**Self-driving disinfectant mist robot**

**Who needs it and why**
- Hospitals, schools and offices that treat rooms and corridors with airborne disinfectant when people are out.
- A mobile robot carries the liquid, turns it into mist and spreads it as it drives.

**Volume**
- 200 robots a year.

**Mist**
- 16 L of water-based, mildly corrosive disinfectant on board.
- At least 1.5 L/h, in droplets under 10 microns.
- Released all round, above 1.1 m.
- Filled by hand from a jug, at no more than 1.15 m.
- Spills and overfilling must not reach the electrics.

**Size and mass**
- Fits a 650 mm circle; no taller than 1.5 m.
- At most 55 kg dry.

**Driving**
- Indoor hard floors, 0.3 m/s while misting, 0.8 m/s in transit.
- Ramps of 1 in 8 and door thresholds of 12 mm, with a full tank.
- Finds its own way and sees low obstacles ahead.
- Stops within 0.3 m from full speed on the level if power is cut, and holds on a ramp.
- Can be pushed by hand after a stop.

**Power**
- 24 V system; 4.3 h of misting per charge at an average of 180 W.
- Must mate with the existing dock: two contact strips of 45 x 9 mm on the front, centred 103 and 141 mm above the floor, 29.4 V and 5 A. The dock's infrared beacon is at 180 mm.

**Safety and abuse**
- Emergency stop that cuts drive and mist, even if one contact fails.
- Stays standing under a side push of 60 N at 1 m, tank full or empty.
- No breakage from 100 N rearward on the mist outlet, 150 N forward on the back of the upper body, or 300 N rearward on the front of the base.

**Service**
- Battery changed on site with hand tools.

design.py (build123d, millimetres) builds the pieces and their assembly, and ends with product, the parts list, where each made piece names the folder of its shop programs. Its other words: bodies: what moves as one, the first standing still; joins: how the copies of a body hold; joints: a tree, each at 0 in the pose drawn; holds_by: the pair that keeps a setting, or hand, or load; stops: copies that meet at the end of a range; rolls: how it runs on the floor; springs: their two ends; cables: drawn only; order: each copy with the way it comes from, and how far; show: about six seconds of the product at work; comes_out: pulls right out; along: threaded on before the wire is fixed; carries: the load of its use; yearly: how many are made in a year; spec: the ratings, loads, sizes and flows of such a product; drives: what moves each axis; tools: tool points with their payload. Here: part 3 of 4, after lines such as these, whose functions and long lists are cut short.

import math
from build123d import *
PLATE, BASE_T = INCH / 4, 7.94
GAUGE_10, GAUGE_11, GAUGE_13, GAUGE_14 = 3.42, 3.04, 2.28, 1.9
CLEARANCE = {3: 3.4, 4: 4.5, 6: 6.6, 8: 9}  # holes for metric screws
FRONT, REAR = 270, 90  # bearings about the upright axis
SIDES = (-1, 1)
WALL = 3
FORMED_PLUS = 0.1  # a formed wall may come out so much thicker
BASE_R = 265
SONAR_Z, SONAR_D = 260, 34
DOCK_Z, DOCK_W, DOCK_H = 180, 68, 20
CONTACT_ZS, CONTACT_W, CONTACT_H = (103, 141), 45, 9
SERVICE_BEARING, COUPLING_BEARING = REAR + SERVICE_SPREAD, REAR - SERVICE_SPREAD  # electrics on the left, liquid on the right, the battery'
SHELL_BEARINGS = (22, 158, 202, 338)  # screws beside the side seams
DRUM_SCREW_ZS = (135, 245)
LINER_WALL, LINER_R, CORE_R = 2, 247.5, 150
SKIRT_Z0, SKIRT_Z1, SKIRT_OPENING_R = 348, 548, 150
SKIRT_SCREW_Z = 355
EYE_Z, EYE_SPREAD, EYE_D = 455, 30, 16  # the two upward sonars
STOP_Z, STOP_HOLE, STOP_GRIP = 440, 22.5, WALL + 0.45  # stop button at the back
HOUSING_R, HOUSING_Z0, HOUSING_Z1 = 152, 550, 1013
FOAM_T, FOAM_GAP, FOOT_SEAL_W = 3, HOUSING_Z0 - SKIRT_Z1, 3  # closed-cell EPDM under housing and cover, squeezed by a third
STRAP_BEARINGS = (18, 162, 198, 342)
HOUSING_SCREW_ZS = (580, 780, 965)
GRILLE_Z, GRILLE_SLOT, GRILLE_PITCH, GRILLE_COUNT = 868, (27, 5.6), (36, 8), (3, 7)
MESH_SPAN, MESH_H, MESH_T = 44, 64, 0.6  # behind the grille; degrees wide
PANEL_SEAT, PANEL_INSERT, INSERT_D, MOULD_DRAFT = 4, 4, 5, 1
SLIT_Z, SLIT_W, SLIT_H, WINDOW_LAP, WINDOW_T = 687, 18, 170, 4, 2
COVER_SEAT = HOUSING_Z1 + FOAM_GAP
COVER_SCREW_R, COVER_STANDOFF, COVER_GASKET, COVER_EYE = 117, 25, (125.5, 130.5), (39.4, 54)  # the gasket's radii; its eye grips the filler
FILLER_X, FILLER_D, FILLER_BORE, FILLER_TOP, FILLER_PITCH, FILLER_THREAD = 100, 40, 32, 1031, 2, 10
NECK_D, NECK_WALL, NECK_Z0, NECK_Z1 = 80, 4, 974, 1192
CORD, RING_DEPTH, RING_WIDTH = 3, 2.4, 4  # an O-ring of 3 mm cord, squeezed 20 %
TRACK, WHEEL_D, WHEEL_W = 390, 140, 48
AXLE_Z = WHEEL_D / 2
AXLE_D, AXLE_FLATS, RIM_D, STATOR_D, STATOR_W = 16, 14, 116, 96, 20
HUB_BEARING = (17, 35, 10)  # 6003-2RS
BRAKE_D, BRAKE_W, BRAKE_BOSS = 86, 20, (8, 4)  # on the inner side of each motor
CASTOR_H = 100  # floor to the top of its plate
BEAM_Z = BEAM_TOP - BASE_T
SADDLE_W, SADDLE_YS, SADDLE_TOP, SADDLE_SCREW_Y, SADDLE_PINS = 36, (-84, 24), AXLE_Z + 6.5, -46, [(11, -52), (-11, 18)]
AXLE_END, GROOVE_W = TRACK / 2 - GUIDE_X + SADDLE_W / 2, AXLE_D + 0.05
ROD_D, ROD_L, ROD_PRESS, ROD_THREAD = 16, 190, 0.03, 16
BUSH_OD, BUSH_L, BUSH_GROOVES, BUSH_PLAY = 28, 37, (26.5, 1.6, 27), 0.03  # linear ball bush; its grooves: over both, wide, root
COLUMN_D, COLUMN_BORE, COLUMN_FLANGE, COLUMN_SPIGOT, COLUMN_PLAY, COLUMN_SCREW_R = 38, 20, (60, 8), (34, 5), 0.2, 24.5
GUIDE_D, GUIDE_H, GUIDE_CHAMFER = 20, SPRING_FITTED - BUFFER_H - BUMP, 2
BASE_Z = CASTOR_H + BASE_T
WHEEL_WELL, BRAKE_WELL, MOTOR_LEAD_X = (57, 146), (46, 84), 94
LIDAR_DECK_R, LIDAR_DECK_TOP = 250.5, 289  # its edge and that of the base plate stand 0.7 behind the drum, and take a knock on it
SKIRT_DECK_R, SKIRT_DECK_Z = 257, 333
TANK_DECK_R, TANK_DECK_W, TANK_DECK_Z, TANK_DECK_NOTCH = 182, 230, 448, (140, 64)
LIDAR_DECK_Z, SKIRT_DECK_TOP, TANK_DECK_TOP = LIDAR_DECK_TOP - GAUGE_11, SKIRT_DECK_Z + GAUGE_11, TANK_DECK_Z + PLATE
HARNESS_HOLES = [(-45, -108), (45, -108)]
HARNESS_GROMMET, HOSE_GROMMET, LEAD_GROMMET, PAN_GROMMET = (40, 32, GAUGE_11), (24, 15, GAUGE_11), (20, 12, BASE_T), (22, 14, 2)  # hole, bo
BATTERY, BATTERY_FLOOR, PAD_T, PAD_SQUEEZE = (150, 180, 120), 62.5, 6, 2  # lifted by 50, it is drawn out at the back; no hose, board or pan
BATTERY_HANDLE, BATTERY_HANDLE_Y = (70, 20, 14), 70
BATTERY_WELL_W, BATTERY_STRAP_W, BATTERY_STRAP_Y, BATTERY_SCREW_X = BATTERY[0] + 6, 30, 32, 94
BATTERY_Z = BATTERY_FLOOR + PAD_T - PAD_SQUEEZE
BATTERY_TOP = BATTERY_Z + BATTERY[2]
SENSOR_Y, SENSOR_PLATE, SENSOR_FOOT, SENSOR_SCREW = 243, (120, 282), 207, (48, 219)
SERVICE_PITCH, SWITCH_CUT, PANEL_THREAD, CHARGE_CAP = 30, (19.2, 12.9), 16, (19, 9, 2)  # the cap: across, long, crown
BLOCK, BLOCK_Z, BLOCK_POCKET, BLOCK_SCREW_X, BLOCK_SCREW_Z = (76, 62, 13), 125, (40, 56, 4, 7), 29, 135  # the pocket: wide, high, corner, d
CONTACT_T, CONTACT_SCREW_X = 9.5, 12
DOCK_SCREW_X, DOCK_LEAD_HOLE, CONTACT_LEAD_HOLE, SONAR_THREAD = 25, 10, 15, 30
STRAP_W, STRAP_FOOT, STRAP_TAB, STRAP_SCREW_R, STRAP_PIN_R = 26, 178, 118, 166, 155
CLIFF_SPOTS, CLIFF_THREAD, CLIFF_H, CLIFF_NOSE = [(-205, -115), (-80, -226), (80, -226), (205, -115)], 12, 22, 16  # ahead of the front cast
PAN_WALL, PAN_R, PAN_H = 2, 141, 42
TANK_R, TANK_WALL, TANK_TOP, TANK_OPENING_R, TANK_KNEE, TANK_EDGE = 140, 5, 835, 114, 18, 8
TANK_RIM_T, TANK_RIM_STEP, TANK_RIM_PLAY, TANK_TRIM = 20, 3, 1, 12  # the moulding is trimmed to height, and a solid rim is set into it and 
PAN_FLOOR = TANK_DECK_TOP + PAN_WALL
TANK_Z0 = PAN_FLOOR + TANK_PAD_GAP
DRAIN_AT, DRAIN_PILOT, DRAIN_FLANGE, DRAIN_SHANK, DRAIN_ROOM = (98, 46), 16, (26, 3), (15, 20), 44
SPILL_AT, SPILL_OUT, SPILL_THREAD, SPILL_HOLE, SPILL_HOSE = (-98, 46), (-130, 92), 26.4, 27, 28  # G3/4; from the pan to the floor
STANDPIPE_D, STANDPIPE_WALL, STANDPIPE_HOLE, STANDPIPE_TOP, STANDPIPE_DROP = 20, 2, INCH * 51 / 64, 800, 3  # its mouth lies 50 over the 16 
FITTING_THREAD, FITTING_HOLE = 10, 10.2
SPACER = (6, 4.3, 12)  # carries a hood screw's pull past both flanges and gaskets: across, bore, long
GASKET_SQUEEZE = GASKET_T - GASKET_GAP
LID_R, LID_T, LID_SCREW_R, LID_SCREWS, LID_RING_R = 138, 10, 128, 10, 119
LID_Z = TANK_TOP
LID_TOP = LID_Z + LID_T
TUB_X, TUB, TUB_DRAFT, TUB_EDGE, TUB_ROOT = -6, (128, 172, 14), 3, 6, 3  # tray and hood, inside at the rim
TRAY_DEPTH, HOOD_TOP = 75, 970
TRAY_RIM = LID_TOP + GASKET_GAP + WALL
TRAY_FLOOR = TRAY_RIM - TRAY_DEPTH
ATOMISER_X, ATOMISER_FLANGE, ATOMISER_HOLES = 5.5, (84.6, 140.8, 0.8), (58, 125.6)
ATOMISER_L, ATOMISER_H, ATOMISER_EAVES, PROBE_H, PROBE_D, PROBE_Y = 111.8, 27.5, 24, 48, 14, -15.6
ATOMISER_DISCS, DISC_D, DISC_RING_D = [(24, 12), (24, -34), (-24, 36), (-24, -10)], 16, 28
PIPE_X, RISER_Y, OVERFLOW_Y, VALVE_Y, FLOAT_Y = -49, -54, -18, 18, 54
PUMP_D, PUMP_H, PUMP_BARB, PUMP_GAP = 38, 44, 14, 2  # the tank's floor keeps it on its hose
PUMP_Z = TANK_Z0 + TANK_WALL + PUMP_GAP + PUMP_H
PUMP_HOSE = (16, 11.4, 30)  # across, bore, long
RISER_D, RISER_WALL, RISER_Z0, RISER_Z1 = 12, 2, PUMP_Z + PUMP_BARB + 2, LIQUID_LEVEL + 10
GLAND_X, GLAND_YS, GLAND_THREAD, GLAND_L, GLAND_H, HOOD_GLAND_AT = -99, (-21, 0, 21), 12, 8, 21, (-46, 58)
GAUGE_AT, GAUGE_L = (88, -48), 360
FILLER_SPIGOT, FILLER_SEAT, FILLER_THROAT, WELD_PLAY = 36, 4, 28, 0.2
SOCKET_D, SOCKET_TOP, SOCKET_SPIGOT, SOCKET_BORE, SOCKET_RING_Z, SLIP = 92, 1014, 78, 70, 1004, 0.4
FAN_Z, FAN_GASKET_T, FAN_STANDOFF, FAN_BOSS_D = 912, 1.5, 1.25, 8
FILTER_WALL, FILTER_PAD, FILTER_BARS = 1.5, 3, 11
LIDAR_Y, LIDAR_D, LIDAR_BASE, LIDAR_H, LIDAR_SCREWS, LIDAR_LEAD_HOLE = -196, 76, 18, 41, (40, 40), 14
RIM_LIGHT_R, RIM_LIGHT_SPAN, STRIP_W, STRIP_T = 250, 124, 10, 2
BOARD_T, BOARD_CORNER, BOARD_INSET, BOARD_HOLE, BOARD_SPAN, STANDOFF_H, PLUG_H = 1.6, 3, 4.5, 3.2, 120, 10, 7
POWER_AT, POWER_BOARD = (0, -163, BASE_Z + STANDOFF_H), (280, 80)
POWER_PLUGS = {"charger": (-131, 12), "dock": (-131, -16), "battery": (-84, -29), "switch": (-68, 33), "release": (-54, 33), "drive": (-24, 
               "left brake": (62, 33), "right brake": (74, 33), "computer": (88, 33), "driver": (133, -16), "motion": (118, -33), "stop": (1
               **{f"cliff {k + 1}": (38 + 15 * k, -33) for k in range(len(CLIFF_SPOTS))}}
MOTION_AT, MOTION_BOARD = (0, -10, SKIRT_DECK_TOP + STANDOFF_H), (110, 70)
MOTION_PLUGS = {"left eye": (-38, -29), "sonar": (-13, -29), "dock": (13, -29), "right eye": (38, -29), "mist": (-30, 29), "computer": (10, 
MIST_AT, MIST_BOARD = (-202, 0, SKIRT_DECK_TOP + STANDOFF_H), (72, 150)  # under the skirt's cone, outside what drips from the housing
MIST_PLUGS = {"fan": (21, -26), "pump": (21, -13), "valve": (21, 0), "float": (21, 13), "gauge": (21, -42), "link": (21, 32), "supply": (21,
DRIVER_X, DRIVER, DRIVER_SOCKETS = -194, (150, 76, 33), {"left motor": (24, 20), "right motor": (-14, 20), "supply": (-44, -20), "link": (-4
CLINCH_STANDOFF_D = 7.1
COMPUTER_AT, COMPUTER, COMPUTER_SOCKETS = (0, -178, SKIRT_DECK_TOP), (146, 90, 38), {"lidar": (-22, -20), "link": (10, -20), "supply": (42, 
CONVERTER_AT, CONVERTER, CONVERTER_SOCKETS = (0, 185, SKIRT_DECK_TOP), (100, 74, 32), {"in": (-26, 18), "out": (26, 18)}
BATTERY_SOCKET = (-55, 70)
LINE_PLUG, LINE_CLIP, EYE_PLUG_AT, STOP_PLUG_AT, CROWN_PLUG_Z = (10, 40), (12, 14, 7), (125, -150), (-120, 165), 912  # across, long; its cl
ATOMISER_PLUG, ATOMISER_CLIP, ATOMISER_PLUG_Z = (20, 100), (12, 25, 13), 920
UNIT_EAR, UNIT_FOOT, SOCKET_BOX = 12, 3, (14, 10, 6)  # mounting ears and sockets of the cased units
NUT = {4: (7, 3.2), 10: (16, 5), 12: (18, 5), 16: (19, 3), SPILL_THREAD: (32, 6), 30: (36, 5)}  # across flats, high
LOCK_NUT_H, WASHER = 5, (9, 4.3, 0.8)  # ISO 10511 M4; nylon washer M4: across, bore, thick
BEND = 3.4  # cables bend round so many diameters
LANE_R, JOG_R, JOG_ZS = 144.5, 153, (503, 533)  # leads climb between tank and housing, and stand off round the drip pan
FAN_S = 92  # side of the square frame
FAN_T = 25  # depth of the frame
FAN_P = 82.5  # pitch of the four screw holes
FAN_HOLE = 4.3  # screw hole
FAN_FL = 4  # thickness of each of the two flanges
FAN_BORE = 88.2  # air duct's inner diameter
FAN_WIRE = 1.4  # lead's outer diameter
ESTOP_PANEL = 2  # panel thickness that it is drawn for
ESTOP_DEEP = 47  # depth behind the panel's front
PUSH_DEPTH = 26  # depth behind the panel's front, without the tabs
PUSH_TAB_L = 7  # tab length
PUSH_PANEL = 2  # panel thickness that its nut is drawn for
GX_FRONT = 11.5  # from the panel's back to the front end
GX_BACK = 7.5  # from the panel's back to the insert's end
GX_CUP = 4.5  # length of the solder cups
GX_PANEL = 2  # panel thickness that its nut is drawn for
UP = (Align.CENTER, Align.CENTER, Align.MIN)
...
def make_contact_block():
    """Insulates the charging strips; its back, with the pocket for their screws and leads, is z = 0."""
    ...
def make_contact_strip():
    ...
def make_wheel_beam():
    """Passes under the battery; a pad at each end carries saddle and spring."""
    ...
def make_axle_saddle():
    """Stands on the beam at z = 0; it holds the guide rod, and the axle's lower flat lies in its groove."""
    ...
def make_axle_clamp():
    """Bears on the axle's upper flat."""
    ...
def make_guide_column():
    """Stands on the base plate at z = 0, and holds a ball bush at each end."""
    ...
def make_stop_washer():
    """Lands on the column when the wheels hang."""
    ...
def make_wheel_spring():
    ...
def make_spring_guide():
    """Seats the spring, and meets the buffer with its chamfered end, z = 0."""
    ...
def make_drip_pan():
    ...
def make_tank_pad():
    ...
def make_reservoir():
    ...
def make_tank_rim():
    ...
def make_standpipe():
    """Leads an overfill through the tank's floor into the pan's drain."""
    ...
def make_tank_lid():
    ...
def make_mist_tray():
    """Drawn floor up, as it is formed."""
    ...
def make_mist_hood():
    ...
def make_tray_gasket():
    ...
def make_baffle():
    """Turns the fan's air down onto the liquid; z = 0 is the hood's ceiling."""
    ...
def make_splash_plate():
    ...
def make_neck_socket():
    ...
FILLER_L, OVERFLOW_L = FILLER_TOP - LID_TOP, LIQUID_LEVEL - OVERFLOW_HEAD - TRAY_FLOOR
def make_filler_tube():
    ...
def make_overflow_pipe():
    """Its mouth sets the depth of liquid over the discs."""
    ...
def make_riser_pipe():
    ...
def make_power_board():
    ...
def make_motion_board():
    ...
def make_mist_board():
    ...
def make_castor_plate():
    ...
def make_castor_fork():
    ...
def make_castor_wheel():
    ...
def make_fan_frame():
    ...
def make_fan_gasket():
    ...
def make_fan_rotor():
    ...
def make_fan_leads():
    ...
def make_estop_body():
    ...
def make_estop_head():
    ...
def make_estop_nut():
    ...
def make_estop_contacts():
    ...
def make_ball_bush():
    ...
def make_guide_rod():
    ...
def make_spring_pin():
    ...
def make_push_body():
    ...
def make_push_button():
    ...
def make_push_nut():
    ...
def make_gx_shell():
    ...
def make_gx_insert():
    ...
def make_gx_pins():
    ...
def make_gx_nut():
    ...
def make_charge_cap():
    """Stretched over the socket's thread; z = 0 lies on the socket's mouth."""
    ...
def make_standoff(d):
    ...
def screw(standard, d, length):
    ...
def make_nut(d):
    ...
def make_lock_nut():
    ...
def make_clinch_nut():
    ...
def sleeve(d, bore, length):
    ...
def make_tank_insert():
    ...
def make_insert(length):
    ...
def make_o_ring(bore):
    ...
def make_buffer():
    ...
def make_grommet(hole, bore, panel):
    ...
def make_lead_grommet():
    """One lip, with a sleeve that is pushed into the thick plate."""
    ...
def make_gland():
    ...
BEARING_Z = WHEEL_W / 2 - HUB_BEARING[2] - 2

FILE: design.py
def make_hub_stator():
    """The hollow axle with its two flats, and the wound stator."""
    with BuildPart() as stator:
        rod(AXLE_D, -AXLE_END, SADDLE_W - AXLE_END)
        Box(AXLE_FLATS, AXLE_D, 2 * AXLE_END, mode=Mode.INTERSECT)
        rod(HUB_BEARING[0], SADDLE_W - AXLE_END, BEARING_Z + HUB_BEARING[2])
        rod(HUB_BEARING[0] + 5, -BEARING_Z, BEARING_Z)
        rod(STATOR_D, -STATOR_W / 2, STATOR_W / 2)
        with PolarLocations(STATOR_D / 2 - 8, 27):  # winding slots
            Box(16, 3, STATOR_W, mode=Mode.SUBTRACT)
        rod(8, -AXLE_END, 10 - AXLE_END, mode=Mode.SUBTRACT)  # the lead is potted in here
    return stator.part


def make_hub_brake():
    """The case that is fast to the axle; springs in it press a disc on the shell until the coil lifts them."""
    z0 = -WHEEL_W / 2 - BRAKE_W
    with BuildPart() as brake:
        rod(BRAKE_D, z0, -WHEEL_W / 2 - 0.5)
        chamfer(brake.edges().sort_by(Axis.Z)[0], 2)
        with Locations(radial(0, 0, z0 + BRAKE_W / 2)):  # the coil's lead leaves here
            Cylinder(BRAKE_BOSS[0] / 2, BRAKE_D / 2 + BRAKE_BOSS[1], align=UP)
        holes(HUB_BEARING[0], [Pos()], AXLE_END)
    return brake.part


def make_hub_bearing():
    with BuildPart() as bearing:
        rod(HUB_BEARING[1], 0, HUB_BEARING[2])
        holes(HUB_BEARING[0] + 0.06, [Pos()])
    return bearing.part


def make_hub_rotor():
    """The shell with its magnets, bearing seats and axle seal."""
    seat, end = HUB_BEARING[1] / 2, BEARING_Z + HUB_BEARING[2]
    with BuildPart() as rotor:
        rod(RIM_D, -WHEEL_W / 2, WHEEL_W / 2)
        revolve(filled([(HUB_BEARING[0] / 2 + 0.1, -WHEEL_W), (HUB_BEARING[0] / 2 + 0.1, -end), (seat, -end), (seat, -BEARING_Z), (seat + 5, -BEARING_Z), (seat + 9, 2 - end), (STATOR_D / 2 + 0.6, 2 - end),
                        (STATOR_D / 2 + 0.6, end - 2), (seat + 9, end - 2), (seat + 5, BEARING_Z), (seat, BEARING_Z), (seat, end), (seat - 4, end), (seat - 4, end + 0.5)]), mode=Mode.SUBTRACT)
    return rotor.part


def make_hub_tyre():
    with BuildPart() as tyre:
        revolve(outline([(RIM_D / 2, -WHEEL_W / 2), (WHEEL_D / 2, -WHEEL_W / 2, 7), (WHEEL_D / 2, WHEEL_W / 2, 7), (RIM_D / 2, WHEEL_W / 2)]))
    return tyre.part


# ================================================================ bought: electrics
def sockets(spots, z):
    """Adds keyed sockets that open upward."""
    with Locations(*[(x, y, z) for x, y in spots]):
        Box(*SOCKET_BOX, align=UP)
        with Locations((0, 0, 1)):
            Box(SOCKET_BOX[0] - 2, SOCKET_BOX[1] - 1.6, SOCKET_BOX[2], align=UP, mode=Mode.SUBTRACT)


def cased_unit(size, spots):
    """A finned case on a foot plate with four holes."""
    body = size[0] - 2 * UNIT_EAR
    with BuildPart() as unit:
        Box(size[0], size[1], UNIT_FOOT, align=UP)
        Box(body, size[1], size[2], align=UP)
        with Locations((0, 0, size[2] / 2 + UNIT_FOOT)), GridLocations(body, 8, 2, int(size[1] / 8) - 1):
            Box(8, 4, size[2], mode=Mode.SUBTRACT)
        holes(CLEARANCE[4], unit_ears((0, 0, 0), size))
        sockets(spots.values(), size[2])
    return unit.part


def make_battery():
    with BuildPart() as battery:
        Box(*BATTERY, align=UP)
        fillet(battery.edges().filter_by(Axis.Z), 6)
        sockets([BATTERY_SOCKET], BATTERY[2])
        length, width, high = BATTERY_HANDLE
        with Locations((0, BATTERY_HANDLE_Y, BATTERY[2])):  # webbing handle
            Box(length, width, high, align=UP)
            Box(length - 4, width, high - 2, align=UP, mode=Mode.SUBTRACT)
    return battery.part


def make_lidar_base():
    with BuildPart() as base:
        rod(LIDAR_D, 0, LIDAR_BASE)
        rod(12, LIDAR_BASE, LIDAR_BASE + 8)  # spindle
        with Locations(*grid(Pos(), *LIDAR_SCREWS)):
            Cylinder(1.5, 7, align=UP, mode=Mode.SUBTRACT)
        Box(9, 6, 4, align=UP, mode=Mode.SUBTRACT)  # socket
    return base.part


def make_lidar_rotor():
    with BuildPart() as rotor:
        rod(LIDAR_D - 4, LIDAR_BASE + 0.5, LIDAR_H)
        fillet(rotor.edges().group_by(Axis.Z)[-1], 3)
        rod(12.1, LIDAR_BASE, LIDAR_BASE + 8.1, mode=Mode.SUBTRACT)
        holes(11, [radial(FRONT + side * 20, LIDAR_D / 2, (LIDAR_BASE + LIDAR_H) / 2) for side in SIDES], 7)  # laser and lens
    return rotor.part


def make_sonar():
    """Its shoulder lies on the bracket at z = 0."""
    face = BASE_R + 1 - SENSOR_Y
    with BuildPart() as sonar:
        revolve(filled([(SONAR_THREAD / 2, -14), (SONAR_THREAD / 2, 0), (SONAR_D / 2, 0), (SONAR_D / 2, face, 1), (SONAR_D / 2 - 4, face), (SONAR_D / 2 - 6, face - 3)]))
    return sonar.part


def make_eye():
    with BuildPart() as eye:
        revolve(filled([(EYE_D / 2 - 0.05, -18), (EYE_D / 2 - 0.05, 0.05), (EYE_D / 2 + 1, 0.05), (EYE_D / 2 + 0.5, 1)]))
    return eye.part


def make_cliff_sensor():
    """Its hexagon lies on the base plate at z = 0, and it looks down."""
    with BuildPart() as sensor:
        rod(CLIFF_THREAD, -CLIFF_NOSE, CLIFF_H)
        hexagon(17, 0, 4)
        holes(CLIFF_THREAD - 3, [Pos(0, 0, -CLIFF_NOSE)], 0.5)  # lens
    return sensor.part


def make_line_plug(size, clip):
    """Plug and socket, mated, along y; the clip's foot is z = 0."""
    with BuildPart() as plug:
        Box(*clip, align=UP)
        with Locations(Pos(0, 0, clip[2]) * Rot(90, 0, 0)):
            Cylinder(size[0] / 2, size[1])
    return plug.part


def make_dock_receiver():
    with BuildPart() as receiver:
        with BuildSketch():
            SlotOverall(DOCK_W, DOCK_H)
        extrude(amount=BASE_R - 1 - SENSOR_Y)
        with GridLocations(2 * DOCK_SCREW_X, 0, 2, 1):
            Cylinder(1.5, 8, align=UP, mode=Mode.SUBTRACT)
    return receiver.part


def make_main_switch():
    with BuildPart() as switch:
        Box(21, 15, 2, align=UP)
        Box(19, 12.7, 11, align=DOWN)
        with Locations((0, 0, -GAUGE_13 - 0.05)):  # barbs
            Box(20.2, 5, 2, align=DOWN)
        extrude(outline([(-8, 2), (8, 2), (8, 5), (-8, 2.5)]), amount=5, both=True)
        with Locations((0, 0, -11)), GridLocations(7, 0, 2, 1):
            Box(0.8, 4.8, 6, align=DOWN)
    return switch.part


def make_rim_light():
    with BuildPart() as light:
        with BuildSketch(Plane.XZ.rotated((0, 0, -RIM_LIGHT_SPAN / 2))):
            with Locations((RIM_LIGHT_R, STRIP_T / 2)):
                Rectangle(STRIP_W, STRIP_T)
        revolve(revolution_arc=RIM_LIGHT_SPAN)
    return light.part


def make_level_light():
    with BuildPart() as light:
        Box(STRIP_W, SLIT_H, STRIP_T, align=UP)
        with Locations((0, 0, STRIP_T)), GridLocations(0, SLIT_H / 10, 1, 10):
            Box(5, 5, 1.5, align=UP)
    return light.part


def make_grille_mesh():
    with BuildPart() as mesh:
        with BuildSketch(Plane.XZ.rotated((0, 0, FRONT - MESH_SPAN / 2))):
            with Locations((HOUSING_R - WALL - MESH_T / 2, GRILLE_Z)):
                Rectangle(MESH_T, MESH_H)
        revolve(revolution_arc=MESH_SPAN)
    return mesh.part


def filter_grid(d, z):
    """Adds the bars across the filter's guard or cover."""
    with BuildSketch(Plane.XY.offset(z)) as bars:
        with GridLocations(FILTER_BARS, 0, int(d / FILTER_BARS), 1):
            Rectangle(1.5, d)
        Rectangle(d, 1.5)
        Circle(d / 2, mode=Mode.INTERSECT)
    extrude(bars.sketch, amount=FILTER_WALL)


def make_filter_guard():
    """Screwed on with the fan; its collar holds the pad."""
    with BuildPart() as guard:
        with BuildSketch():
            RectangleRounded(FAN_S, FAN_S, FAN_FL)
        extrude(amount=FILTER_WALL)
        rod(FAN_S, 0, FILTER_WALL + FILTER_PAD)
        holes(FAN_BORE, [Pos()])
        holes(FAN_HOLE, grid(Pos(), FAN_P, FAN_P))
        filter_grid(FAN_S - 1, 0)
    return guard.part


def make_filter_cover():
    """Pulls off by hand, for the pad to be washed."""
    with BuildPart() as cover:
        rod(FAN_S + 2 * FILTER_WALL, 0, FILTER_PAD + FILTER_WALL)
        holes(FAN_S, [Pos()], FILTER_PAD)
        holes(FAN_BORE, [Pos()])
        filter_grid(FAN_S, FILTER_PAD)
    return cover.part


def make_filter_pad():
    with BuildPart() as pad:
        rod(FAN_BORE, 0, FILTER_PAD)
    return pad.part


# ================================================================ bought: wet parts
ATOMISER_BOOT = (ATOMISER_L / 2 + 6, 12)


def make_atomiser():
    half = ATOMISER_FLANGE[0] / 2
    with BuildPart() as atomiser:
        with BuildSketch():
            RectangleRounded(*ATOMISER_FLANGE[:2], 7.5)
            with GridLocations(*ATOMISER_HOLES, 2, 2):
                SlotOverall(8, 5, rotation=90, mode=Mode.SUBTRACT)
        extrude(amount=ATOMISER_FLANGE[2])
        extrude(outline([(-half, 0), (half, 0), (half, ATOMISER_EAVES), (6.5, ATOMISER_H), (-6.5, ATOMISER_H), (-half, ATOMISER_EAVES)]), amount=ATOMISER_L / 2, both=True)
        for spot in ATOMISER_DISCS:  # clamping rings, with the discs sunk in them
            rod(DISC_RING_D, ATOMISER_EAVES, ATOMISER_H + 0.5, spot)
            rod(DISC_D, ATOMISER_EAVES, ATOMISER_H + 0.5, spot, Mode.SUBTRACT)
        rod(9, ATOMISER_H, PROBE_H - PROBE_D / 2, (0, PROBE_Y))
        with Locations((0, PROBE_Y, PROBE_H - PROBE_D / 2)):
            Sphere(PROBE_D / 2)
        with Locations(radial(REAR, 0, ATOMISER_BOOT[1])):
            Cylinder(5, ATOMISER_BOOT[0], align=UP)
    return atomiser.part


def make_pump():
    """Its barbed outlet stands on z = 0."""
    neck = RISER_D / 2
    with BuildPart() as pump:
        revolve(filled([(PUMP_D / 2, -PUMP_H), (PUMP_D / 2, 0, 3), (neck, 0), (neck, PUMP_BARB - 5), (neck + 0.3, PUMP_BARB - 5), (neck - 0.6, PUMP_BARB)]))
        rod(RISER_D - 2 * RISER_WALL, -PUMP_H, PUMP_BARB, mode=Mode.SUBTRACT)
        holes(6, [radial(bearing, 0, 7 - PUMP_H) for bearing in (0, 90)], PUMP_D)  # inlets
    return pump.part


VALVE_D, VALVE_H, STEM_L = 26, 24, 10


def make_tray_valve():
    with BuildPart() as valve:
        rod(VALVE_D, -VALVE_H, 0)
        rod(FITTING_THREAD, 0, WALL + NUT[10][1])
        rod(6, -6, STEM_L, mode=Mode.SUBTRACT)  # inlet, down to the seat
        rod(6, -VALVE_H, -12, mode=Mode.SUBTRACT)  # outlet
    return valve.part


def float_switch(thread, length, bob, bob_at):
    """A reed stem that stands on its collar at z = 0, with its float at the height given."""
    with BuildPart() as switch:
        rod(FITTING_THREAD, -thread, 0)
        hexagon(14, 0, 3)
        rod(7, 3, length)
        rod(bob, bob_at - 8, bob_at + 8)
        rod(11, length - 1.5, length)
    return switch.part


def make_tray_float():
    return float_switch(STEM_L, OVERFLOW_L + 12, 19, OVERFLOW_L - 2)


def make_tank_gauge():
    return float_switch(LID_T + STEM_L, GAUGE_L, 24, GAUGE_L / 2)


BARB_L = 18


def bulkhead(thread, length, flange, barb):
    """A through-wall fitting: the flange lies on z = 0, thread and hose barb go down."""
    with BuildPart() as fitting:
        revolve(filled([(barb / 2 - 0.6, -length - BARB_L), (barb / 2 + 0.4, 6 - length - BARB_L), (barb / 2, 6 - length - BARB_L), (barb / 2, -length), (thread / 2, -length), (thread / 2, 0), (flange / 2, 0), (flange / 2, 2)]))
        holes(barb - 3, [Pos()], length + BARB_L)
    return fitting.part


SPILL_L, COUPLING_NOSE = 15, 14

def make_tank_drain():
    """Its flange is spun onto the underside of the tank's floor, z = 0."""
    (flange, flange_t), (shank, length), barb = DRAIN_FLANGE, DRAIN_SHANK, 10
    with BuildPart() as fitting:
        revolve(filled([(barb / 2 - 0.6, -length - BARB_L), (barb / 2 + 0.4, 6 - length - BARB_L), (barb / 2, 6 - length - BARB_L), (barb / 2, -length), (shank / 2 - 1, -length), (shank / 2, 2 - length),
                        (shank / 2, -flange_t), (flange / 2, -flange_t), (flange / 2, 0), ((DRAIN_PILOT - WELD_PLAY) / 2, 0), ((DRAIN_PILOT - WELD_PLAY) / 2, TANK_WALL - 1)]))
        holes(barb - 3, [Pos()], length + BARB_L)
    return fitting.part


def make_pan_drain():
    return bulkhead(SPILL_THREAD, SPILL_L, 36, 22)


def make_drain_coupling():
    """Shut until a hose's plug is pushed in."""
    with BuildPart() as coupling:
        add(bulkhead(PANEL_THREAD, STEM_L, 22, 10))
        revolve(filled([(10, 0), (10, COUPLING_NOSE), (6, COUPLING_NOSE), (6, 4)]))
    return coupling.part


# ================================================================ fasteners: name, (standard, thread, length), places
def raised(places, by):
    return [place * Pos(0, 0, by) for place in places]


def behind(places, by):
    """For nuts: so far down each place's axis, facing the other way."""
    return [place * Pos(0, 0, -by) * FLIP for place in places]


ATOMISER_SCREWS = raised(grid(ATOMISER, *ATOMISER_HOLES), ATOMISER_FLANGE[2])
FAN_SCREWS = raised(grid(FAN, FAN_P, FAN_P), FAN_T + FILTER_WALL)
SPACERS = [Pos(TUB_X, 0, LID_TOP) * place for place in TUB_HOLES]
WASHERS = raised(SPACERS, SPACER[2]) + raised(BAFFLE_SCREWS + SPLASH_SCREWS, FORMED_PLUS)
# Liner, cover, drum, skirt, housing and panel screws pass ABS or acrylic: they go in dry, with a nylon patch.
# The other screws in metal threads get threadlocker; the M4 nuts have a nylon insert.
SCREWS = {
    "Castor screw": (("ISO7380", 8, 10), CASTOR_SCREWS),
    "Saddle screw": (("ISO7380", 6, 40), SADDLE_SCREWS),
    "Clamp screw": (("ISO7380", 6, 50), CLAMP_SCREWS),
    "Guide screw": (("ISO7380", 6, 20), behind(SPRINGS, BASE_T)),
    "Beam screw": (("ISO7380", 8, 16), behind(RODS, BASE_T)),  # the beam hangs on these when the wheels leave the floor
    "Column screw": (("ISO4762", 4, 16), COLUMN_SCREWS),
    "Rod screw": (("ISO7380", 8, 16), raised(RODS, ROD_L + GAUGE_11)),
    "Frame screw": (("ISO7380", 6, 10), TRAY_SCREWS + STAY_SCREWS + SENSOR_SCREWS + SERVICE_SCREWS),
    "Battery screw": (("ISO7380", 6, 10), BATTERY_SCREWS),
    "Post screw": (("ISO4762", 6, 16), behind(POSTS, -CASTOR_H)),
    "Contact screw": (("ISO4762", 3, 10), CONTACT_SCREWS),
    "Block screw": (("ISO7380", 4, 12), BLOCK_SCREWS),
    "Receiver screw": (("ISO4762", 3, 8), DOCK_SCREWS),
    "Driver screw": (("ISO7380", 4, 8), raised(DRIVER_POSTS, UNIT_FOOT)),
    "Board screw": (("ISO4762", 3, 6), raised(POWER_POSTS + DECK_POSTS, BOARD_T)),
    "Lidar screw": (("ISO4762", 3, 8), behind(grid(LIDAR, *LIDAR_SCREWS), GAUGE_11)),
    "Liner screw": (("ISO7380", 4, 8), LINER_SCREWS),
    "Unit screw": (("ISO7380", 4, 8), LUG_SCREWS + raised(UNIT_EARS, UNIT_FOOT)),
    "Deck screw": (("ISO10642", 6, 16), raised(POSTS, TANK_DECK_TOP)),
    "Atomiser screw": (("ISO7380", 4, 10), ATOMISER_SCREWS),
    "Baffle screw": (("ISO7380", 4, 12), raised(WASHERS[len(SPACERS):], WASHER[2])),
    "Fan screw": (("ISO4762", 4, 40), FAN_SCREWS),
    "Hood screw": (("ISO4762", 4, 22), raised(SPACERS, SPACER[2] + WASHER[2])),
    "Lid screw": (("ISO7380", 4, 20), ring([bearing for bearing in LID_BEARINGS if bearing not in STRAP_BEARINGS], LID_SCREW_R, LID_TOP)),
    "Strap screw": (("ISO7380", 6, 10), STRAP_SCREWS),
    "Crown screw": (("ISO7380", 4, 25), ring(STRAP_BEARINGS, LID_SCREW_R, LID_TOP + 2 * GAUGE_10)),
    "Cover screw": (("ISO7380", 4, 8), COVER_SCREWS),
    "Drum screw": (("ISO7380", 4, 10), DRUM_SCREWS),
    "Skirt screw": (("ISO7380", 4, 12), SKIRT_SCREWS),
    "Housing screw": (("ISO7380", 4, 10), HOUSING_SCREWS),
    "Panel screw": (("ISO7380", 4, 10), PANEL_SCREWS),
}
TRAY_UNDERSIDE = TRAY_FLOOR - WALL
VALVE, TRAY_FLOAT = Pos(PIPE_X, VALVE_Y, TRAY_UNDERSIDE), Pos(PIPE_X, FLOAT_Y, TRAY_FLOOR) * Rot(0, 0, 30)
GAUGE, PUMP = Pos(*GAUGE_AT, LID_Z) * FLIP, Pos(PIPE_X, RISER_Y, PUMP_Z)
TANK_DRAIN, PAN_DRAIN = Pos(*DRAIN_AT, TANK_Z0), Pos(*SPILL_AT, PAN_FLOOR)
HOOD_GLAND, SONAR, CHARGE_SOCKET = Pos(*HOOD_GLAND_AT, HOOD_TOP + FORMED_PLUS), radial(FRONT, SENSOR_Y, SONAR_Z), CHARGER * Pos(0, 0, -GAUGE_13)
NUTS = {
    "Atomiser nut": (4, behind(ATOMISER_SCREWS, ATOMISER_FLANGE[2] + WALL)),
    "Fan nut": (4, behind(grid(FAN_SEAT, FAN_P, FAN_P), WALL)),
    "Baffle nut": (4, behind(BAFFLE_SCREWS + SPLASH_SCREWS, WALL + GAUGE_14)),
    "Stem nut": (10, [VALVE * Pos(0, 0, WALL) * Rot(0, 0, 30), *behind([TRAY_FLOAT], WALL), *behind([GAUGE], LID_T)]),
    "Gland nut": (12, behind([HOOD_GLAND], WALL + FORMED_PLUS)),
    "Cliff nut": (CLIFF_THREAD, behind(CLIFFS, BASE_T)),
    "Coupling nut": (16, behind([DRAIN_COUPLING], GAUGE_13)),
    "Drain nut": (SPILL_THREAD, behind([PAN_DRAIN], PAN_WALL)),
    "Sonar nut": (30, behind([SONAR], GAUGE_13)),
}
CLINCHED = {  # the places of the clinch nuts in each sheet
    "Lidar deck-1": behind(LINER_SCREWS, LINER_WALL + GAUGE_11),
    "Skirt deck-1": behind(LUG_SCREWS, GAUGE_13 + GAUGE_11) + behind(UNIT_EARS, GAUGE_11),
    **{f"Drum stay-{n}": behind([radial(bearing, STAY_R, z) for z in DRUM_SCREW_ZS], GAUGE_10) for n, bearing in enumerate(SHELL_BEARINGS, 1)},
    **{f"Skirt lug-{n}": behind([radial(bearing, LUG_R, SKIRT_SCREW_Z)], GAUGE_13) for n, bearing in enumerate(SHELL_BEARINGS, 1)},
    **{f"Tank strap-{n}": behind([radial(bearing, STRAP_R, z) for z in HOUSING_SCREW_ZS[:-1]], GAUGE_10) for n, bearing in enumerate(STRAP_BEARINGS, 1)},
    **{f"Crown bracket-{n}": behind([radial(bearing, STRAP_R, HOUSING_SCREW_ZS[-1])], GAUGE_10) for n, bearing in enumerate(STRAP_BEARINGS, 1)},
}
CLINCH_SHEETS, CLINCH_NUTS = zip(*((sheet, place) for sheet, places in CLINCHED.items() for place in places))
PIN_HOSTS, PINS = zip(*((host, place) for host, places in PINNED.items() for place in places))
BUSHES = [column * end for column in COLUMNS for end in (Pos(0, 0, BUSH_L - COLUMN_SPIGOT[1]) * FLIP, Pos(0, 0, COLUMN_H - BUSH_L))]
INSERTS = ring(LID_BEARINGS, LID_SCREW_R, TANK_TOP) + SPACERS
GROMMETS, HOSE_GROMMETS = ([Pos(*spot, z) for z in (LIDAR_DECK_Z, SKIRT_DECK_Z) for spot in spots] for spots in ((*HARNESS_HOLES, SPILL_AT), (DRAIN_AT,)))
SOCKET_RING, LID_RING = NECK_D - 0.5, 2 * LID_RING_R - CORD


def on_crown(n, side, z):
    """A crown bracket, and a place on its inner face."""
    return f"Crown bracket-{n}", face_on(STRAP_BEARINGS[n - 1], STRAP_R - GAUGE_10, z, side * STRAP_W / 4) * Rot(0, 180, 0)


LINE_PLUGS = {  # M8 with four pins, by the lead that they part, with the piece that they are stuck on; each one's y points to the unit's side
    **{name: ("Skirt deck-1", Pos(x, y, SKIRT_DECK_TOP) * Rot(0, 0, math.copysign(90, -x)))
       for name, (x, y) in (("left eye", (-EYE_PLUG_AT[0], EYE_PLUG_AT[1])), ("right eye", EYE_PLUG_AT), ("stop", STOP_PLUG_AT))},
    "level light": on_crown(3, 1, CROWN_PLUG_Z),
}
PLUG_SEATS = {**LINE_PLUGS, "fan": on_crown(3, -1, CROWN_PLUG_Z), "atomiser": on_crown(1, 1, ATOMISER_PLUG_Z)}


def copies(piece, places):
    return [place * piece for place in places]


def screws(name):
    return copies(screw(*SCREWS[name][0]), SCREWS[name][1])


def nuts(name):
    d, places = NUTS[name]
    return copies(make_lock_nut() if d == 4 else make_nut(d), places)


if __name__ == "__main__":
    assembly = Compound(children=[
        Pos(0, 0, CASTOR_H) * make_base_plate(),  # Base plate-1
        *copies(make_castor_plate(), CASTOR_PLATES),  # Castor plate
        *copies(make_castor_fork(), CASTORS),  # Castor fork
        *copies(make_castor_wheel(), CASTORS),  # Castor wheel
        *copies(make_guide_column(), COLUMNS),  # Guide column
        *copies(make_ball_bush(), BUSHES),  # Ball bush
        *copies(make_buffer(), BUFFERS),  # Buffer
        Pos(0, 0, BEAM_Z) * make_wheel_beam(),  # Wheel beam-1
        *copies(make_axle_saddle(), SADDLES),  # Axle saddle
        *copies(make_guide_rod(), RODS),  # Guide rod
        *copies(make_stop_washer(), raised(RODS, ROD_L)),  # Stop washer
        *copies(make_hub_brake(), WHEELS),  # Hub brake
        *copies(make_hub_stator(), WHEELS),  # Hub stator
        *copies(make_hub_bearing(), [wheel * turn * Pos(0, 0, BEARING_Z) for wheel in WHEELS for turn in (Pos(), FLIP)]),  # Hub bearing
        *copies(make_hub_rotor(), WHEELS),  # Hub rotor
        *copies(make_hub_tyre(), WHEELS),  # Tyre
        *copies(make_axle_clamp(), CLAMPS),  # Axle clamp
        *copies(make_wheel_spring(), SPRINGS),  # Wheel spring
        *copies(make_spring_guide(), behind(SPRINGS, -GUIDE_H)),  # Spring guide
        Pos(0, 0, BASE_Z) * Rot(0, 0, REAR) * make_battery_tray(),  # Battery tray-1
        Pos(0, 0, BATTERY_FLOOR) * make_battery_pad(),  # Battery pad-1
        Pos(0, 0, BATTERY_Z) * make_battery(),  # Battery-1
        Pos(0, BATTERY_STRAP_Y, BASE_Z) * make_battery_strap(),  # Battery strap-1
        *copies(make_drum_stay(), ring(SHELL_BEARINGS, 0)),  # Drum stay
        Rot(0, 0, FRONT) * make_sensor_bracket(),  # Sensor bracket-1
        radial(FRONT, SENSOR_Y, BLOCK_Z) * make_contact_block(),  # Contact block-1
        *copies(make_contact_strip(), [radial(FRONT, SENSOR_Y + BLOCK[2], z) for z in CONTACT_ZS]),  # Contact strip
        radial(FRONT, SENSOR_Y, DOCK_Z) * make_dock_receiver(),  # Dock receiver-1
        SONAR * make_sonar(),  # Front sonar-1
        *copies(make_cliff_sensor(), CLIFFS),  # Cliff sensor
        Rot(0, 0, SERVICE_BEARING) * make_service_panel(),  # Service panel-1
        SWITCH * make_main_switch(),  # Main switch-1
        CHARGE_SOCKET * make_gx_shell(),  # Charge socket-1
        CHARGE_SOCKET * make_gx_insert(),  # Charge insert-1
        CHARGE_SOCKET * make_gx_pins(),  # Charge pins-1
        CHARGER * Pos(0, 0, -GX_PANEL) * make_gx_nut(),  # Charge nut-1
        CHARGE_SOCKET * Pos(0, 0, GX_FRONT) * make_charge_cap(),  # Charge cap-1
        RELEASE * make_push_body(),  # Release body-1
        RELEASE * make_push_button(),  # Release button-1
        RELEASE * Pos(0, 0, PUSH_PANEL - GAUGE_13) * make_push_nut(),  # Release nut-1
        Rot(0, 0, COUPLING_BEARING) * make_coupling_bracket(),  # Coupling bracket-1
        DRAIN_COUPLING * make_drain_coupling(),  # Drain coupling-1
        *copies(sleeve(CLINCH_STANDOFF_D, 4, STANDOFF_H), raised(DRIVER_POSTS, -STANDOFF_H)),  # Driver standoff
        *copies(make_standoff(3), raised(POWER_POSTS + DECK_POSTS, -STANDOFF_H)),  # Board standoff
        DRIVER_SEAT * cased_unit(DRIVER, DRIVER_SOCKETS),  # Motor driver-1
        Pos(POWER_AT) * make_power_board(),  # Power board-1
        *copies(make_lower_post(), raised(POSTS, BASE_Z)),  # Lower post
        Pos(0, 0, LIDAR_DECK_Z) * make_lidar_deck(),  # Lidar deck-1
        *copies(make_grommet(*HARNESS_GROMMET), GROMMETS),  # Grommet
        *copies(make_grommet(*HOSE_GROMMET), HOSE_GROMMETS),  # Hose grommet
        *copies(make_lead_grommet(), LEAD_GROMMETS),  # Lead grommet
        LIDAR * make_lidar_base(),  # Lidar base-1
        LIDAR * make_lidar_rotor(),  # Lidar rotor-1
        Pos() * make_slot_liner(),  # Slot liner-1
        *copies(make_slot_post(), raised(POSTS, LIDAR_DECK_TOP)),  # Slot post
        Pos(0, 0, SKIRT_DECK_Z) * make_skirt_deck(),  # Skirt deck-1
        *copies(make_skirt_lug(), ring(SHELL_BEARINGS, 0)),  # Skirt lug
        *copies(make_rim_light(), ring((FRONT, REAR), 0, SKIRT_DECK_TOP)),  # Rim light
        Pos(MOTION_AT) * make_motion_board(),  # Motion board-1
        Pos(MIST_AT) * make_mist_board(),  # Mist board-1
        Pos(COMPUTER_AT) * cased_unit(COMPUTER, COMPUTER_SOCKETS),  # Computer-1
        Pos(CONVERTER_AT) * cased_unit(CONVERTER, CONVERTER_SOCKETS),  # Converter-1
        *copies(make_upper_post(), raised(POSTS, SKIRT_DECK_TOP)),  # Upper post
        Pos(0, 0, TANK_DECK_Z) * make_tank_deck(),  # Tank deck-1
        Pos(0, 0, TANK_DECK_TOP) * make_drip_pan(),  # Drip pan-1
        PAN_DRAIN * make_pan_drain(),  # Pan drain-1
        Pos(*DRAIN_AT, TANK_DECK_TOP) * make_grommet(*PAN_GROMMET),  # Pan grommet-1
        Pos(0, 0, PAN_FLOOR) * make_tank_pad(),  # Tank pad-1
        Pos(0, 0, TANK_Z0) * make_reservoir(),  # Reservoir-1
        TANK_DRAIN * make_tank_drain(),  # Tank drain-1
        Pos(*SPILL_AT, TANK_Z0 - STANDPIPE_DROP) * make_standpipe(),  # Standpipe-1
        Pos(0, 0, TANK_TOP - TANK_RIM_T) * make_tank_rim(),  # Tank rim-1
        *copies(make_tank_insert(), INSERTS),  # Insert
        Pos(0, 0, LID_Z - RING_DEPTH / 2) * make_o_ring(LID_RING),  # Lid ring-1
        Pos(0, 0, LID_Z) * make_tank_lid(),  # Tank lid-1
        Pos(FILLER_X, 0, LID_TOP) * make_filler_tube(),  # Filler tube-1
        GAUGE * make_tank_gauge(),  # Tank gauge-1
        *copies(make_gland(), [*LID_GLANDS, HOOD_GLAND]),  # Gland
        TRAY * FLIP * make_mist_tray(),  # Mist tray-1
        Pos(PIPE_X, OVERFLOW_Y, TRAY_FLOOR) * make_overflow_pipe(),  # Overflow pipe-1
        Pos(PIPE_X, RISER_Y, RISER_Z0) * make_riser_pipe(),  # Riser pipe-1
        PUMP * sleeve(*PUMP_HOSE),  # Pump hose-1
        PUMP * make_pump(),  # Pump-1
        VALVE * make_tray_valve(),  # Tray valve-1
        TRAY_FLOAT * make_tray_float(),  # Tray float-1
        ATOMISER * make_atomiser(),  # Atomiser-1
        *copies(make_tray_gasket(), [Pos(TUB_X, 0, z - GASKET_SQUEEZE / 2) for z in (LID_TOP, TRAY_RIM)]),  # Tray gasket
        *copies(sleeve(*SPACER), SPACERS),  # Spacer
        *copies(sleeve(*WASHER), WASHERS),  # Sealing washer
        HOOD * make_mist_hood(),  # Mist hood-1
        Pos(TUB_X, 0, CEILING) * Rot(0, 0, REAR) * make_baffle(),  # Baffle-1
        Pos(0, 0, CEILING) * Rot(0, 0, REAR) * make_splash_plate(),  # Splash plate-1
        FAN_SEAT * Pos(0, 0, (FAN_STANDOFF - FAN_GASKET_T) / 2) * make_fan_gasket(),  # Fan gasket-1
        FAN * make_fan_frame(),  # Fan frame-1
        FAN * make_fan_rotor(),  # Fan rotor-1
        FAN * make_fan_leads(),  # Fan leads-1
        FAN * Pos(0, 0, FAN_T) * make_filter_guard(),  # Filter guard-1
        FAN * Pos(0, 0, FAN_T + FILTER_WALL) * make_filter_pad(),  # Filter pad-1
        FAN * Pos(0, 0, FAN_T + FILTER_WALL) * make_filter_cover(),  # Filter cover-1
        Pos(0, 0, HOOD_TOP) * make_neck_socket(),  # Neck socket-1
        Pos(0, 0, SOCKET_RING_Z) * make_o_ring(SOCKET_RING),  # Socket ring-1
        *copies(make_tank_strap(), ring(STRAP_BEARINGS, 0)),  # Tank strap
        *copies(make_crown_bracket(), ring(STRAP_BEARINGS, 0)),  # Crown bracket
        *copies(sleeve(CLINCH_STANDOFF_D, 4, COVER_STANDOFF), ring(STRAP_BEARINGS, COVER_SCREW_R, COVER_SEAT - COVER_STANDOFF)),  # Cover standoff
        *copies(make_line_plug(LINE_PLUG, LINE_CLIP), [place for _, place in LINE_PLUGS.values()]),  # Line plug
        PLUG_SEATS["fan"][1] * make_line_plug(LINE_PLUG, LINE_CLIP),  # Fan plug-1
        PLUG_SEATS["atomiser"][1] * make_line_plug(ATOMISER_PLUG, ATOMISER_CLIP),  # Atomiser plug-1
        Pos() * make_top_cover(),  # Top cover-1
        Pos(0, 0, COVER_SEAT - FOAM_T) * make_cover_gasket(),  # Cover gasket-1
        Pos() * make_drum_front(),  # Drum front-1
        Pos() * make_drum_rear(),  # Drum rear-1
        Pos() * make_skirt(),  # Skirt-1
        Pos(0, 0, SKIRT_Z1 - (FOAM_T - FOAM_GAP) / 2) * sleeve(2 * (SKIRT_OPENING_R + FOOT_SEAL_W), 2 * SKIRT_OPENING_R, FOAM_T),  # Foot seal-1
        *copies(make_light_band(), ring((0, 180), 0)),  # Light band
        *copies(make_eye(), EYES),  # Skirt sonar
        STOP_BUTTON * make_estop_body(),  # Stop body-1
        STOP_BUTTON * make_estop_head(),  # Stop head-1
        STOP_BUTTON * Pos(0, 0, ESTOP_PANEL - STOP_GRIP) * make_estop_nut(),  # Stop nut-1
        STOP_BUTTON * make_estop_contacts(),  # Stop contacts-1
        Pos() * make_housing_front(),  # Housing front-1
        Pos() * make_housing_rear(),  # Housing rear-1
        *copies(make_insert(PANEL_INSERT), PANEL_INSERTS),  # Panel insert
        Pos() * make_grille_mesh(),  # Grille mesh-1
        radial(FRONT, HOUSING_R, SLIT_Z) * make_level_light(),  # Level light-1
        Pos() * make_raised_panel(),  # Raised panel-1
        radial(FRONT, WINDOW_R - 0.5 - WINDOW_T, SLIT_Z) * make_level_window(),  # Level window-1
        Pos(FILLER_X, 0, FILLER_TOP - CAP_DEPTH) * make_filler_cap(),  # Filler cap-1
        Pos(0, 0, NECK_Z0) * make_neck(),  # Neck-1
        Pos(0, 0, NECK_Z1) * make_head_bottom(),  # Head bottom-1
        Pos(0, 0, NECK_Z1) * make_head_top(),  # Head top-1
        *copies(make_clinch_nut(), CLINCH_NUTS),  # Clinch nut
        *copies(make_spring_pin(), PINS),  # Spring pin
        *screws("Castor screw"),  # Castor screw
        *screws("Saddle screw"),  # Saddle screw
        *screws("Column screw"),  # Column screw
        *screws("Rod screw"),  # Rod screw
        *screws("Clamp screw"),  # Clamp screw
        *screws("Guide screw"),  # Guide screw
        *screws("Beam screw"),  # Beam screw
        *screws("Frame screw"),  # Frame screw
        *screws("Battery screw"),  # Battery screw
        *screws("Post screw"),  # Post screw
        *screws("Contact screw"),  # Contact screw
        *screws("Block screw"),  # Block screw
        *screws("Receiver screw"),  # Receiver screw
        *screws("Driver screw"),  # Driver screw
        *screws("Board screw"),  # Board screw
        *screws("Lidar screw"),  # Lidar screw
        *screws("Liner screw"),  # Liner screw
        *screws("Unit screw"),  # Unit screw
        *screws("Deck screw"),  # Deck screw
        *screws("Atomiser screw"),  # Atomiser screw
        *screws("Baffle screw"),  # Baffle screw
        *screws("Fan screw"),  # Fan screw
        *screws("Hood screw"),  # Hood screw
        *screws("Lid screw"),  # Lid screw
        *screws("Strap screw"),  # Strap screw
        *screws("Crown screw"),  # Crown screw
        *screws("Cover screw"),  # Cover screw

        *screws("Drum screw"),  # Drum screw
        *screws("Skirt screw"),  # Skirt screw
        *screws("Housing screw"),  # Housing screw
        *screws("Panel screw"),  # Panel screw
        *nuts("Atomiser nut"),  # Atomiser nut
        *nuts("Fan nut"),  # Fan nut
        *nuts("Baffle nut"),  # Baffle nut
        *nuts("Stem nut"),  # Stem nut
        *nuts("Gland nut"),  # Gland nut
        *nuts("Cliff nut"),  # Cliff nut
        *nuts("Coupling nut"),  # Coupling nut
        *nuts("Drain nut"),  # Drain nut
        *nuts("Sonar nut"),  # Sonar nut
    ])


# ================================================================ harness
def lead(d, *corners, finish="black rubber", start="frame"):
    """A cable through the corners, each rounded; its first end lies on the body named."""
    spots = [Vector(corner) for corner in corners]
    ways = [(b - a).normalized() for a, b in zip(spots, spots[1:])]
    through = [(spots[0], ways[0])]
    for spot, before, after in zip(spots[1:], ways, ways[1:]):
        reach = BEND * d * math.tan(math.radians(before.get_angle(after)) / 2)
        through += [(spot - before * reach, before), (spot + after * reach, after)]
    through.append((spots[-1], ways[-1]))
    return {"d": d, "finish": finish, "through": [["frame" if k else start, list(spot), list(way)] for k, (spot, way) in enumerate(through)]}


def plugs(at, spots, z):
    return {name: Vector(at) + Vector(x, y, z) for name, (x, y) in spots.items()}


def over(spot, z):
    return Vector(*tuple(spot)[:2], z)


def arch(a, z, *on):
    """Up from a, level at z past the spots given, and down to the last."""
    return [a, over(a, z), *(over(spot, z) for spot in on), on[-1]]


def climb(a, z0, hole, offset, z1, *on):
    """Up from a to z0, across to a harness hole, through both decks to z1, and on to the last spot."""
    lane = Vector(HARNESS_HOLES[hole]) + Vector(offset)
    return [a, over(a, z0), *arch(over(lane, z0), z1, *on)]


def lane(bearing, sideways, z):
    """Up round the drip pan, and on between tank and housing to z."""
    low, high = (radial(bearing, r, 0) * Pos(sideways, 0) for r in (JOG_R, chord(LANE_R, 2 * sideways)))
    return [over(low.position, JOG_ZS[0]), over(high.position, JOG_ZS[1]), over(high.position, z)]


def spot_on(place, z, x=0, y=0):
    return (place * Pos(x, y, z)).position


def drip_loop(plug, aside, foot):
    """Up from a plug, and down in a loop that hangs lower than it; what runs down the lead from the wet module drops off there."""
    return [*arch(plug, MID + 4, over(aside, DRIP_Z)), over(foot, DRIP_Z)]


def from_mist(name, y, z):
    """From the mist board through its loop and the tank deck's notch, up the tank's left side to z."""
    way = lane(180, -y, z)
    return [*drip_loop(MIST[name], (30 - JOG_R, y), way[0]), *way]


def wet_lead(name, gland, *inside):
    """Down through a gland of the lid."""
    top = LID_TOP + GLAND_H + 16
    return lead(3.5, *from_mist(name, MIST[name].Y + 6.5, top), over(gland.position, top), *inside)


def slack(gland, end):
    """A loop in the tank that lets the tray be lifted out."""
    return [over(gland.position, TRAY_FLOOR - 130), over(end, TRAY_FLOOR - 130), end]


def plug_end(name, side, beyond=0):
    """The end of a line plug toward its unit (1) or its board (-1), or a spot on its axis beyond that."""
    size, clip = (ATOMISER_PLUG, ATOMISER_CLIP) if name == "atomiser" else (LINE_PLUG, LINE_CLIP)
    return spot_on(PLUG_SEATS[name][1], clip[2], y=side * (size[1] / 2 + beyond))


def service_loop(name, d, *start, finish):
    """From a unit in the skirt to its line plug, long enough for the skirt to be lifted by a hand's width."""
    corner = plug_end(name, 1, 44)
    return lead(d, *start, Vector(corner.X * 1.04, corner.Y * 0.7, MID), corner, plug_end(name, 1), finish=finish)


def eye_leads(name, side, eye):
    return [service_loop(name, 3, spot_on(eye, -18), spot_on(eye, -34), finish="grey plastic"),
            lead(3, plug_end(name, -1), *arch(plug_end(name, -1, 16), MID, (side * 68, -90), MOTION[name]), finish="grey plastic")]


def motor_lead(side, name, *on):
    return lead(7, spot_on(WHEELS[side > 0], 9 - AXLE_END), Vector(side * MOTOR_LEAD_X, 0, AXLE_Z), *on, over(DRIVE[name + " motor"], on[-1][2]), DRIVE[name + " motor"], start="wheel beam")


def brake_lead(side, name, z):
    boss = spot_on(WHEELS[side > 0], -(WHEEL_W + BRAKE_W) / 2, x=BRAKE_D / 2 + BRAKE_BOSS[1])
    return lead(4, *arch(boss, z, (boss.X, -122), POWER[name + " brake"]), start="wheel beam")


def service_lead(d, place, depth, x, z, name):
    """From the back of the service panel over the left wheel to the power board."""
    return lead(d, spot_on(place, -depth), *arch(spot_on(place, -depth - 20), z, (x, 60), (x, -126), POWER[name]))


def contact_lead(side, z):
    floor, level = -SENSOR_Y - BLOCK_POCKET[3] + 1.6, BLOCK_Z + math.copysign(3, BLOCK_Z - z)
    return lead(3, (side * (CONTACT_SCREW_X - 4.4), floor, z), (side * 4, floor, level), *arch(Vector(side * 4, side * 3 - SENSOR_FOOT - 7, level), BAY + 2, (-100, side * 3 - 206), POWER["dock"] + (0, side * 2.5, 0)),
                finish="red plastic" if side > 0 else "black plastic")


POWER, MOTION, MIST = (plugs(at, spots, BOARD_T + PLUG_H) for at, spots in ((POWER_AT, POWER_PLUGS), (MOTION_AT, MOTION_PLUGS), (MIST_AT, MIST_PLUGS)))
NAVIGATION, BOOST = (plugs(at, spots, size[2] + 1) for at, spots, size in ((COMPUTER_AT, COMPUTER_SOCKETS, COMPUTER), (CONVERTER_AT, CONVERTER_SOCKETS, CONVERTER)))
DRIVE = {name: spot_on(DRIVER_SEAT, DRIVER[2] + 1, *spot) for name, spot in DRIVER_SOCKETS.items()}
RIM_LIGHT_ENDS = [place.position for place in ring((FRONT - RIM_LIGHT_SPAN / 2 + 2, REAR + RIM_LIGHT_SPAN / 2 - 2), RIM_LIGHT_R, SKIRT_DECK_TOP + STRIP_T)]
BOOT = spot_on(ATOMISER, ATOMISER_BOOT[1], y=ATOMISER_BOOT[0])
FAN_LEAD, VALVE_LEAD, PUMP_LEAD = spot_on(FAN, FAN_WIRE / 2, y=-FAN_S / 2 - 12), spot_on(VALVE, -VALVE_H / 2, x=-VALVE_D / 2), spot_on(PUMP, 0, x=5 - PUMP_D / 2)
GAUGE_LEAD, FLOAT_LEAD = spot_on(GAUGE, -LID_T - STEM_L), spot_on(TRAY_FLOAT, -STEM_L)
BAY, LOW, MID, HIGH = BASE_Z + 42, LIDAR_DECK_Z - 46, SKIRT_DECK_TOP + 50, SKIRT_DECK_TOP + 70  # levels at which the harness runs
DRIP_Z, OVER_LID, OVER_PLUGS = SKIRT_DECK_TOP + 8, LID_TOP + 25, CROWN_PLUG_Z + 40
ATOMISER_CORNERS = [plug_end("atomiser", side, 17.5) for side in SIDES]  # where its lead turns, under and over the plug
PAST_HOSE = [(-56, 72), (-135, 72)]  # between the spill hose and the post behind it

# Rails
#   battery  24 V class (21 to 29.4, 25.2 nominal), 28 A peak, behind the pack's protection and fuse F1 (30 A): pack -> power board
#   drive    16 A peak, behind relays K1 and K2 in series: power board -> motor driver -> each hub motor (phases, Halls and encoder in one lead)
#   mist     6 A (7 A on a flat pack), behind K1, K2 and fuse F2 (10 A): power board -> mist board -> pump, valve, fan, rim lights, and converter -> 36 V, 3.2 A -> atomiser
#   brakes   2 x 0.5 A to lift and 2 x 2 W to hold, behind the stop button, holding switch Q4 and relay K3: power board -> each hub brake
#   charge   29.4 V, 3 A from the rear socket (fuse F4, 5 A) or 5 A from the front strips (F5, 7.5 A), each through Schottky diodes, so that the pack never feeds pins or strips
#   logic    2.4 A with coils and brakes, behind fuse F3 (5 A) and the main switch -> 12 V, 3 A -> computer (-> 5 V lidar), cliff sensors, motion board (-> 5 V sonars, dock receiver)
#            and the mist board's controller (-> 3.3 V gauge and level light), so that the level shows while the robot is stopped for filling
# Stop: one contact of the button feeds K1's coil and the brakes, the other those of K2, K3 and K4; either takes the power from wheels and mist and lets the brakes close. The computer stays on.
# Start: only on a command, the power board's controller closes K1, charges the drive rail through K4 and 10 ohms, closes K2, opens K4, lifts the brakes and chops their feed down to hold them. It reads the rail behind each relay, and won't start if one has welded.
# Cliff sensors, battery and charging voltages are inputs of the power board; sonars and dock receiver of the motion board; float and gauge of the mist board.
# One CAN bus runs driver - power board - motion board - mist board, pin for pin (CANH, CANL, GND, 12 V); the computer hangs on the motion board's USB.
# Plugs: JST PH for the bus, release button, float and gauge, JST VH for the computer's supply, Micro-Fit for the main switch, XT30 and XT60 for the heavy leads, JST XH for the rest; like sockets of a board have supply and ground on the same pins.
# Under the cover no lead fits another's in-line plug: the level light's 3.3 V pass an M8 with four pins and the fan's 24 V an M8 with three (IEC 61076-2-104), the atomiser's 36 V an M12 with two pins a pole (IEC 61076-2-101).
# Each line is a sheathed lead with all its cores, but for the two single wires to the strips. Board plugs, ring terminals, ties and hose clamps aren't drawn
CABLES = [
    lead(8, *arch(Vector(*BATTERY_SOCKET, BATTERY_TOP + 1), LOW - 15, POWER["battery"]), finish="red plastic"),
    lead(7, *arch(POWER["drive"], BAY + 40, (-170, -128), DRIVE["supply"]), finish="red plastic"),
    lead(4, *arch(POWER["driver"], BAY + 55, (-170, -118), DRIVE["link"]), finish="grey plastic"),
    motor_lead(-1, "left", (-MOTOR_LEAD_X, 0, BAY + 40)),
    motor_lead(1, "right", (MOTOR_LEAD_X, 0, LOW + 20), (-118, -14, LOW + 20), (-118, -14, BAY + 50)),
    brake_lead(-1, "left", BAY + 10),
    brake_lead(1, "right", BAY + 10),
    *[lead(3, *arch(spot_on(cliff, CLIFF_H), z, POWER[f"cliff {k}"]), finish="grey plastic") for k, (cliff, z) in enumerate(zip(CLIFFS, (BAY + 30, BAY + 8, BAY + 2, BAY + 8)), 1)],
    *[contact_lead(side, z) for side, z in zip(SIDES, CONTACT_ZS)],
    service_lead(4, SWITCH, 17, -178, BAY + 16, "switch"),
    service_lead(5, CHARGE_SOCKET, GX_BACK + GX_CUP, -186, BAY + 16, "charger"),
    service_lead(4, RELEASE, PUSH_DEPTH + PUSH_TAB_L, -194, BAY + 23, "release"),
    lead(6, *climb(POWER["mist"], LOW - 10, 0, (-3, 8), HIGH, *PAST_HOSE, MIST["supply"]), finish="red plastic"),
    lead(4, *climb(POWER["computer"], LOW - 10, 1, (8, -7), HIGH + 12, NAVIGATION["supply"])),
    lead(5, *climb(POWER["motion"], LOW - 20, 1, (6, 8), MID + 10, MOTION["power"]), finish="grey plastic"),
    lead(5, *climb(POWER["stop"], LOW, 0, (-10, -2), MID - 8, (-62, -60), (-62, 110), plug_end("stop", -1, 20)), plug_end("stop", -1), finish="yellow plastic"),
    service_loop("stop", 5, spot_on(STOP_BUTTON, -ESTOP_DEEP), spot_on(STOP_BUTTON, -ESTOP_DEEP - 24), finish="yellow plastic"),
    lead(4, *climb(spot_on(LIDAR, 4), LOW + 28, 0, (3, -10), MID + 12, NAVIGATION["lidar"]), finish="grey plastic"),
    lead(3, spot_on(SONAR, -14), spot_on(SONAR, -34), *arch(over(Vector(HARNESS_HOLES[0]) + (10, 2), SONAR_Z), MID - 8, MOTION["sonar"]), finish="grey plastic"),
    lead(3, (0, -SENSOR_Y, DOCK_Z), *climb(Vector(0, 21 - SENSOR_Y, DOCK_Z), LOW + 8, 1, (-9, 0), MID - 8, MOTION["dock"]), finish="grey plastic"),
    *[part for name, side, eye in zip(("left eye", "right eye"), SIDES, EYES) for part in eye_leads(name, side, eye)],
    lead(4, *arch(MOTION["computer"], HIGH, NAVIGATION["link"]), finish="grey plastic"),
    lead(5, *arch(MOTION["mist"], MID, *PAST_HOSE, (-158, 40), MIST["link"]), finish="grey plastic"),
    lead(5, *arch(MIST["converter"], HIGH, BOOST["in"]), finish="red plastic"),
    lead(5, *drip_loop(BOOST["out"], (100, 172), lane(60, 0, 0)[0]), *lane(60, 0, ATOMISER_CORNERS[0].Z), ATOMISER_CORNERS[0], plug_end("atomiser", -1)),
    lead(5, plug_end("atomiser", 1), ATOMISER_CORNERS[1], over((75, 85), ATOMISER_CORNERS[1].Z), *(over(spot, HOOD_TOP + GLAND_H + 18) for spot in ((0, 68), HOOD_GLAND_AT)),
         over(HOOD_GLAND_AT, FAN_Z), BOOT + (0, 17.5, 70), BOOT + (0, 17.5, 0), BOOT),
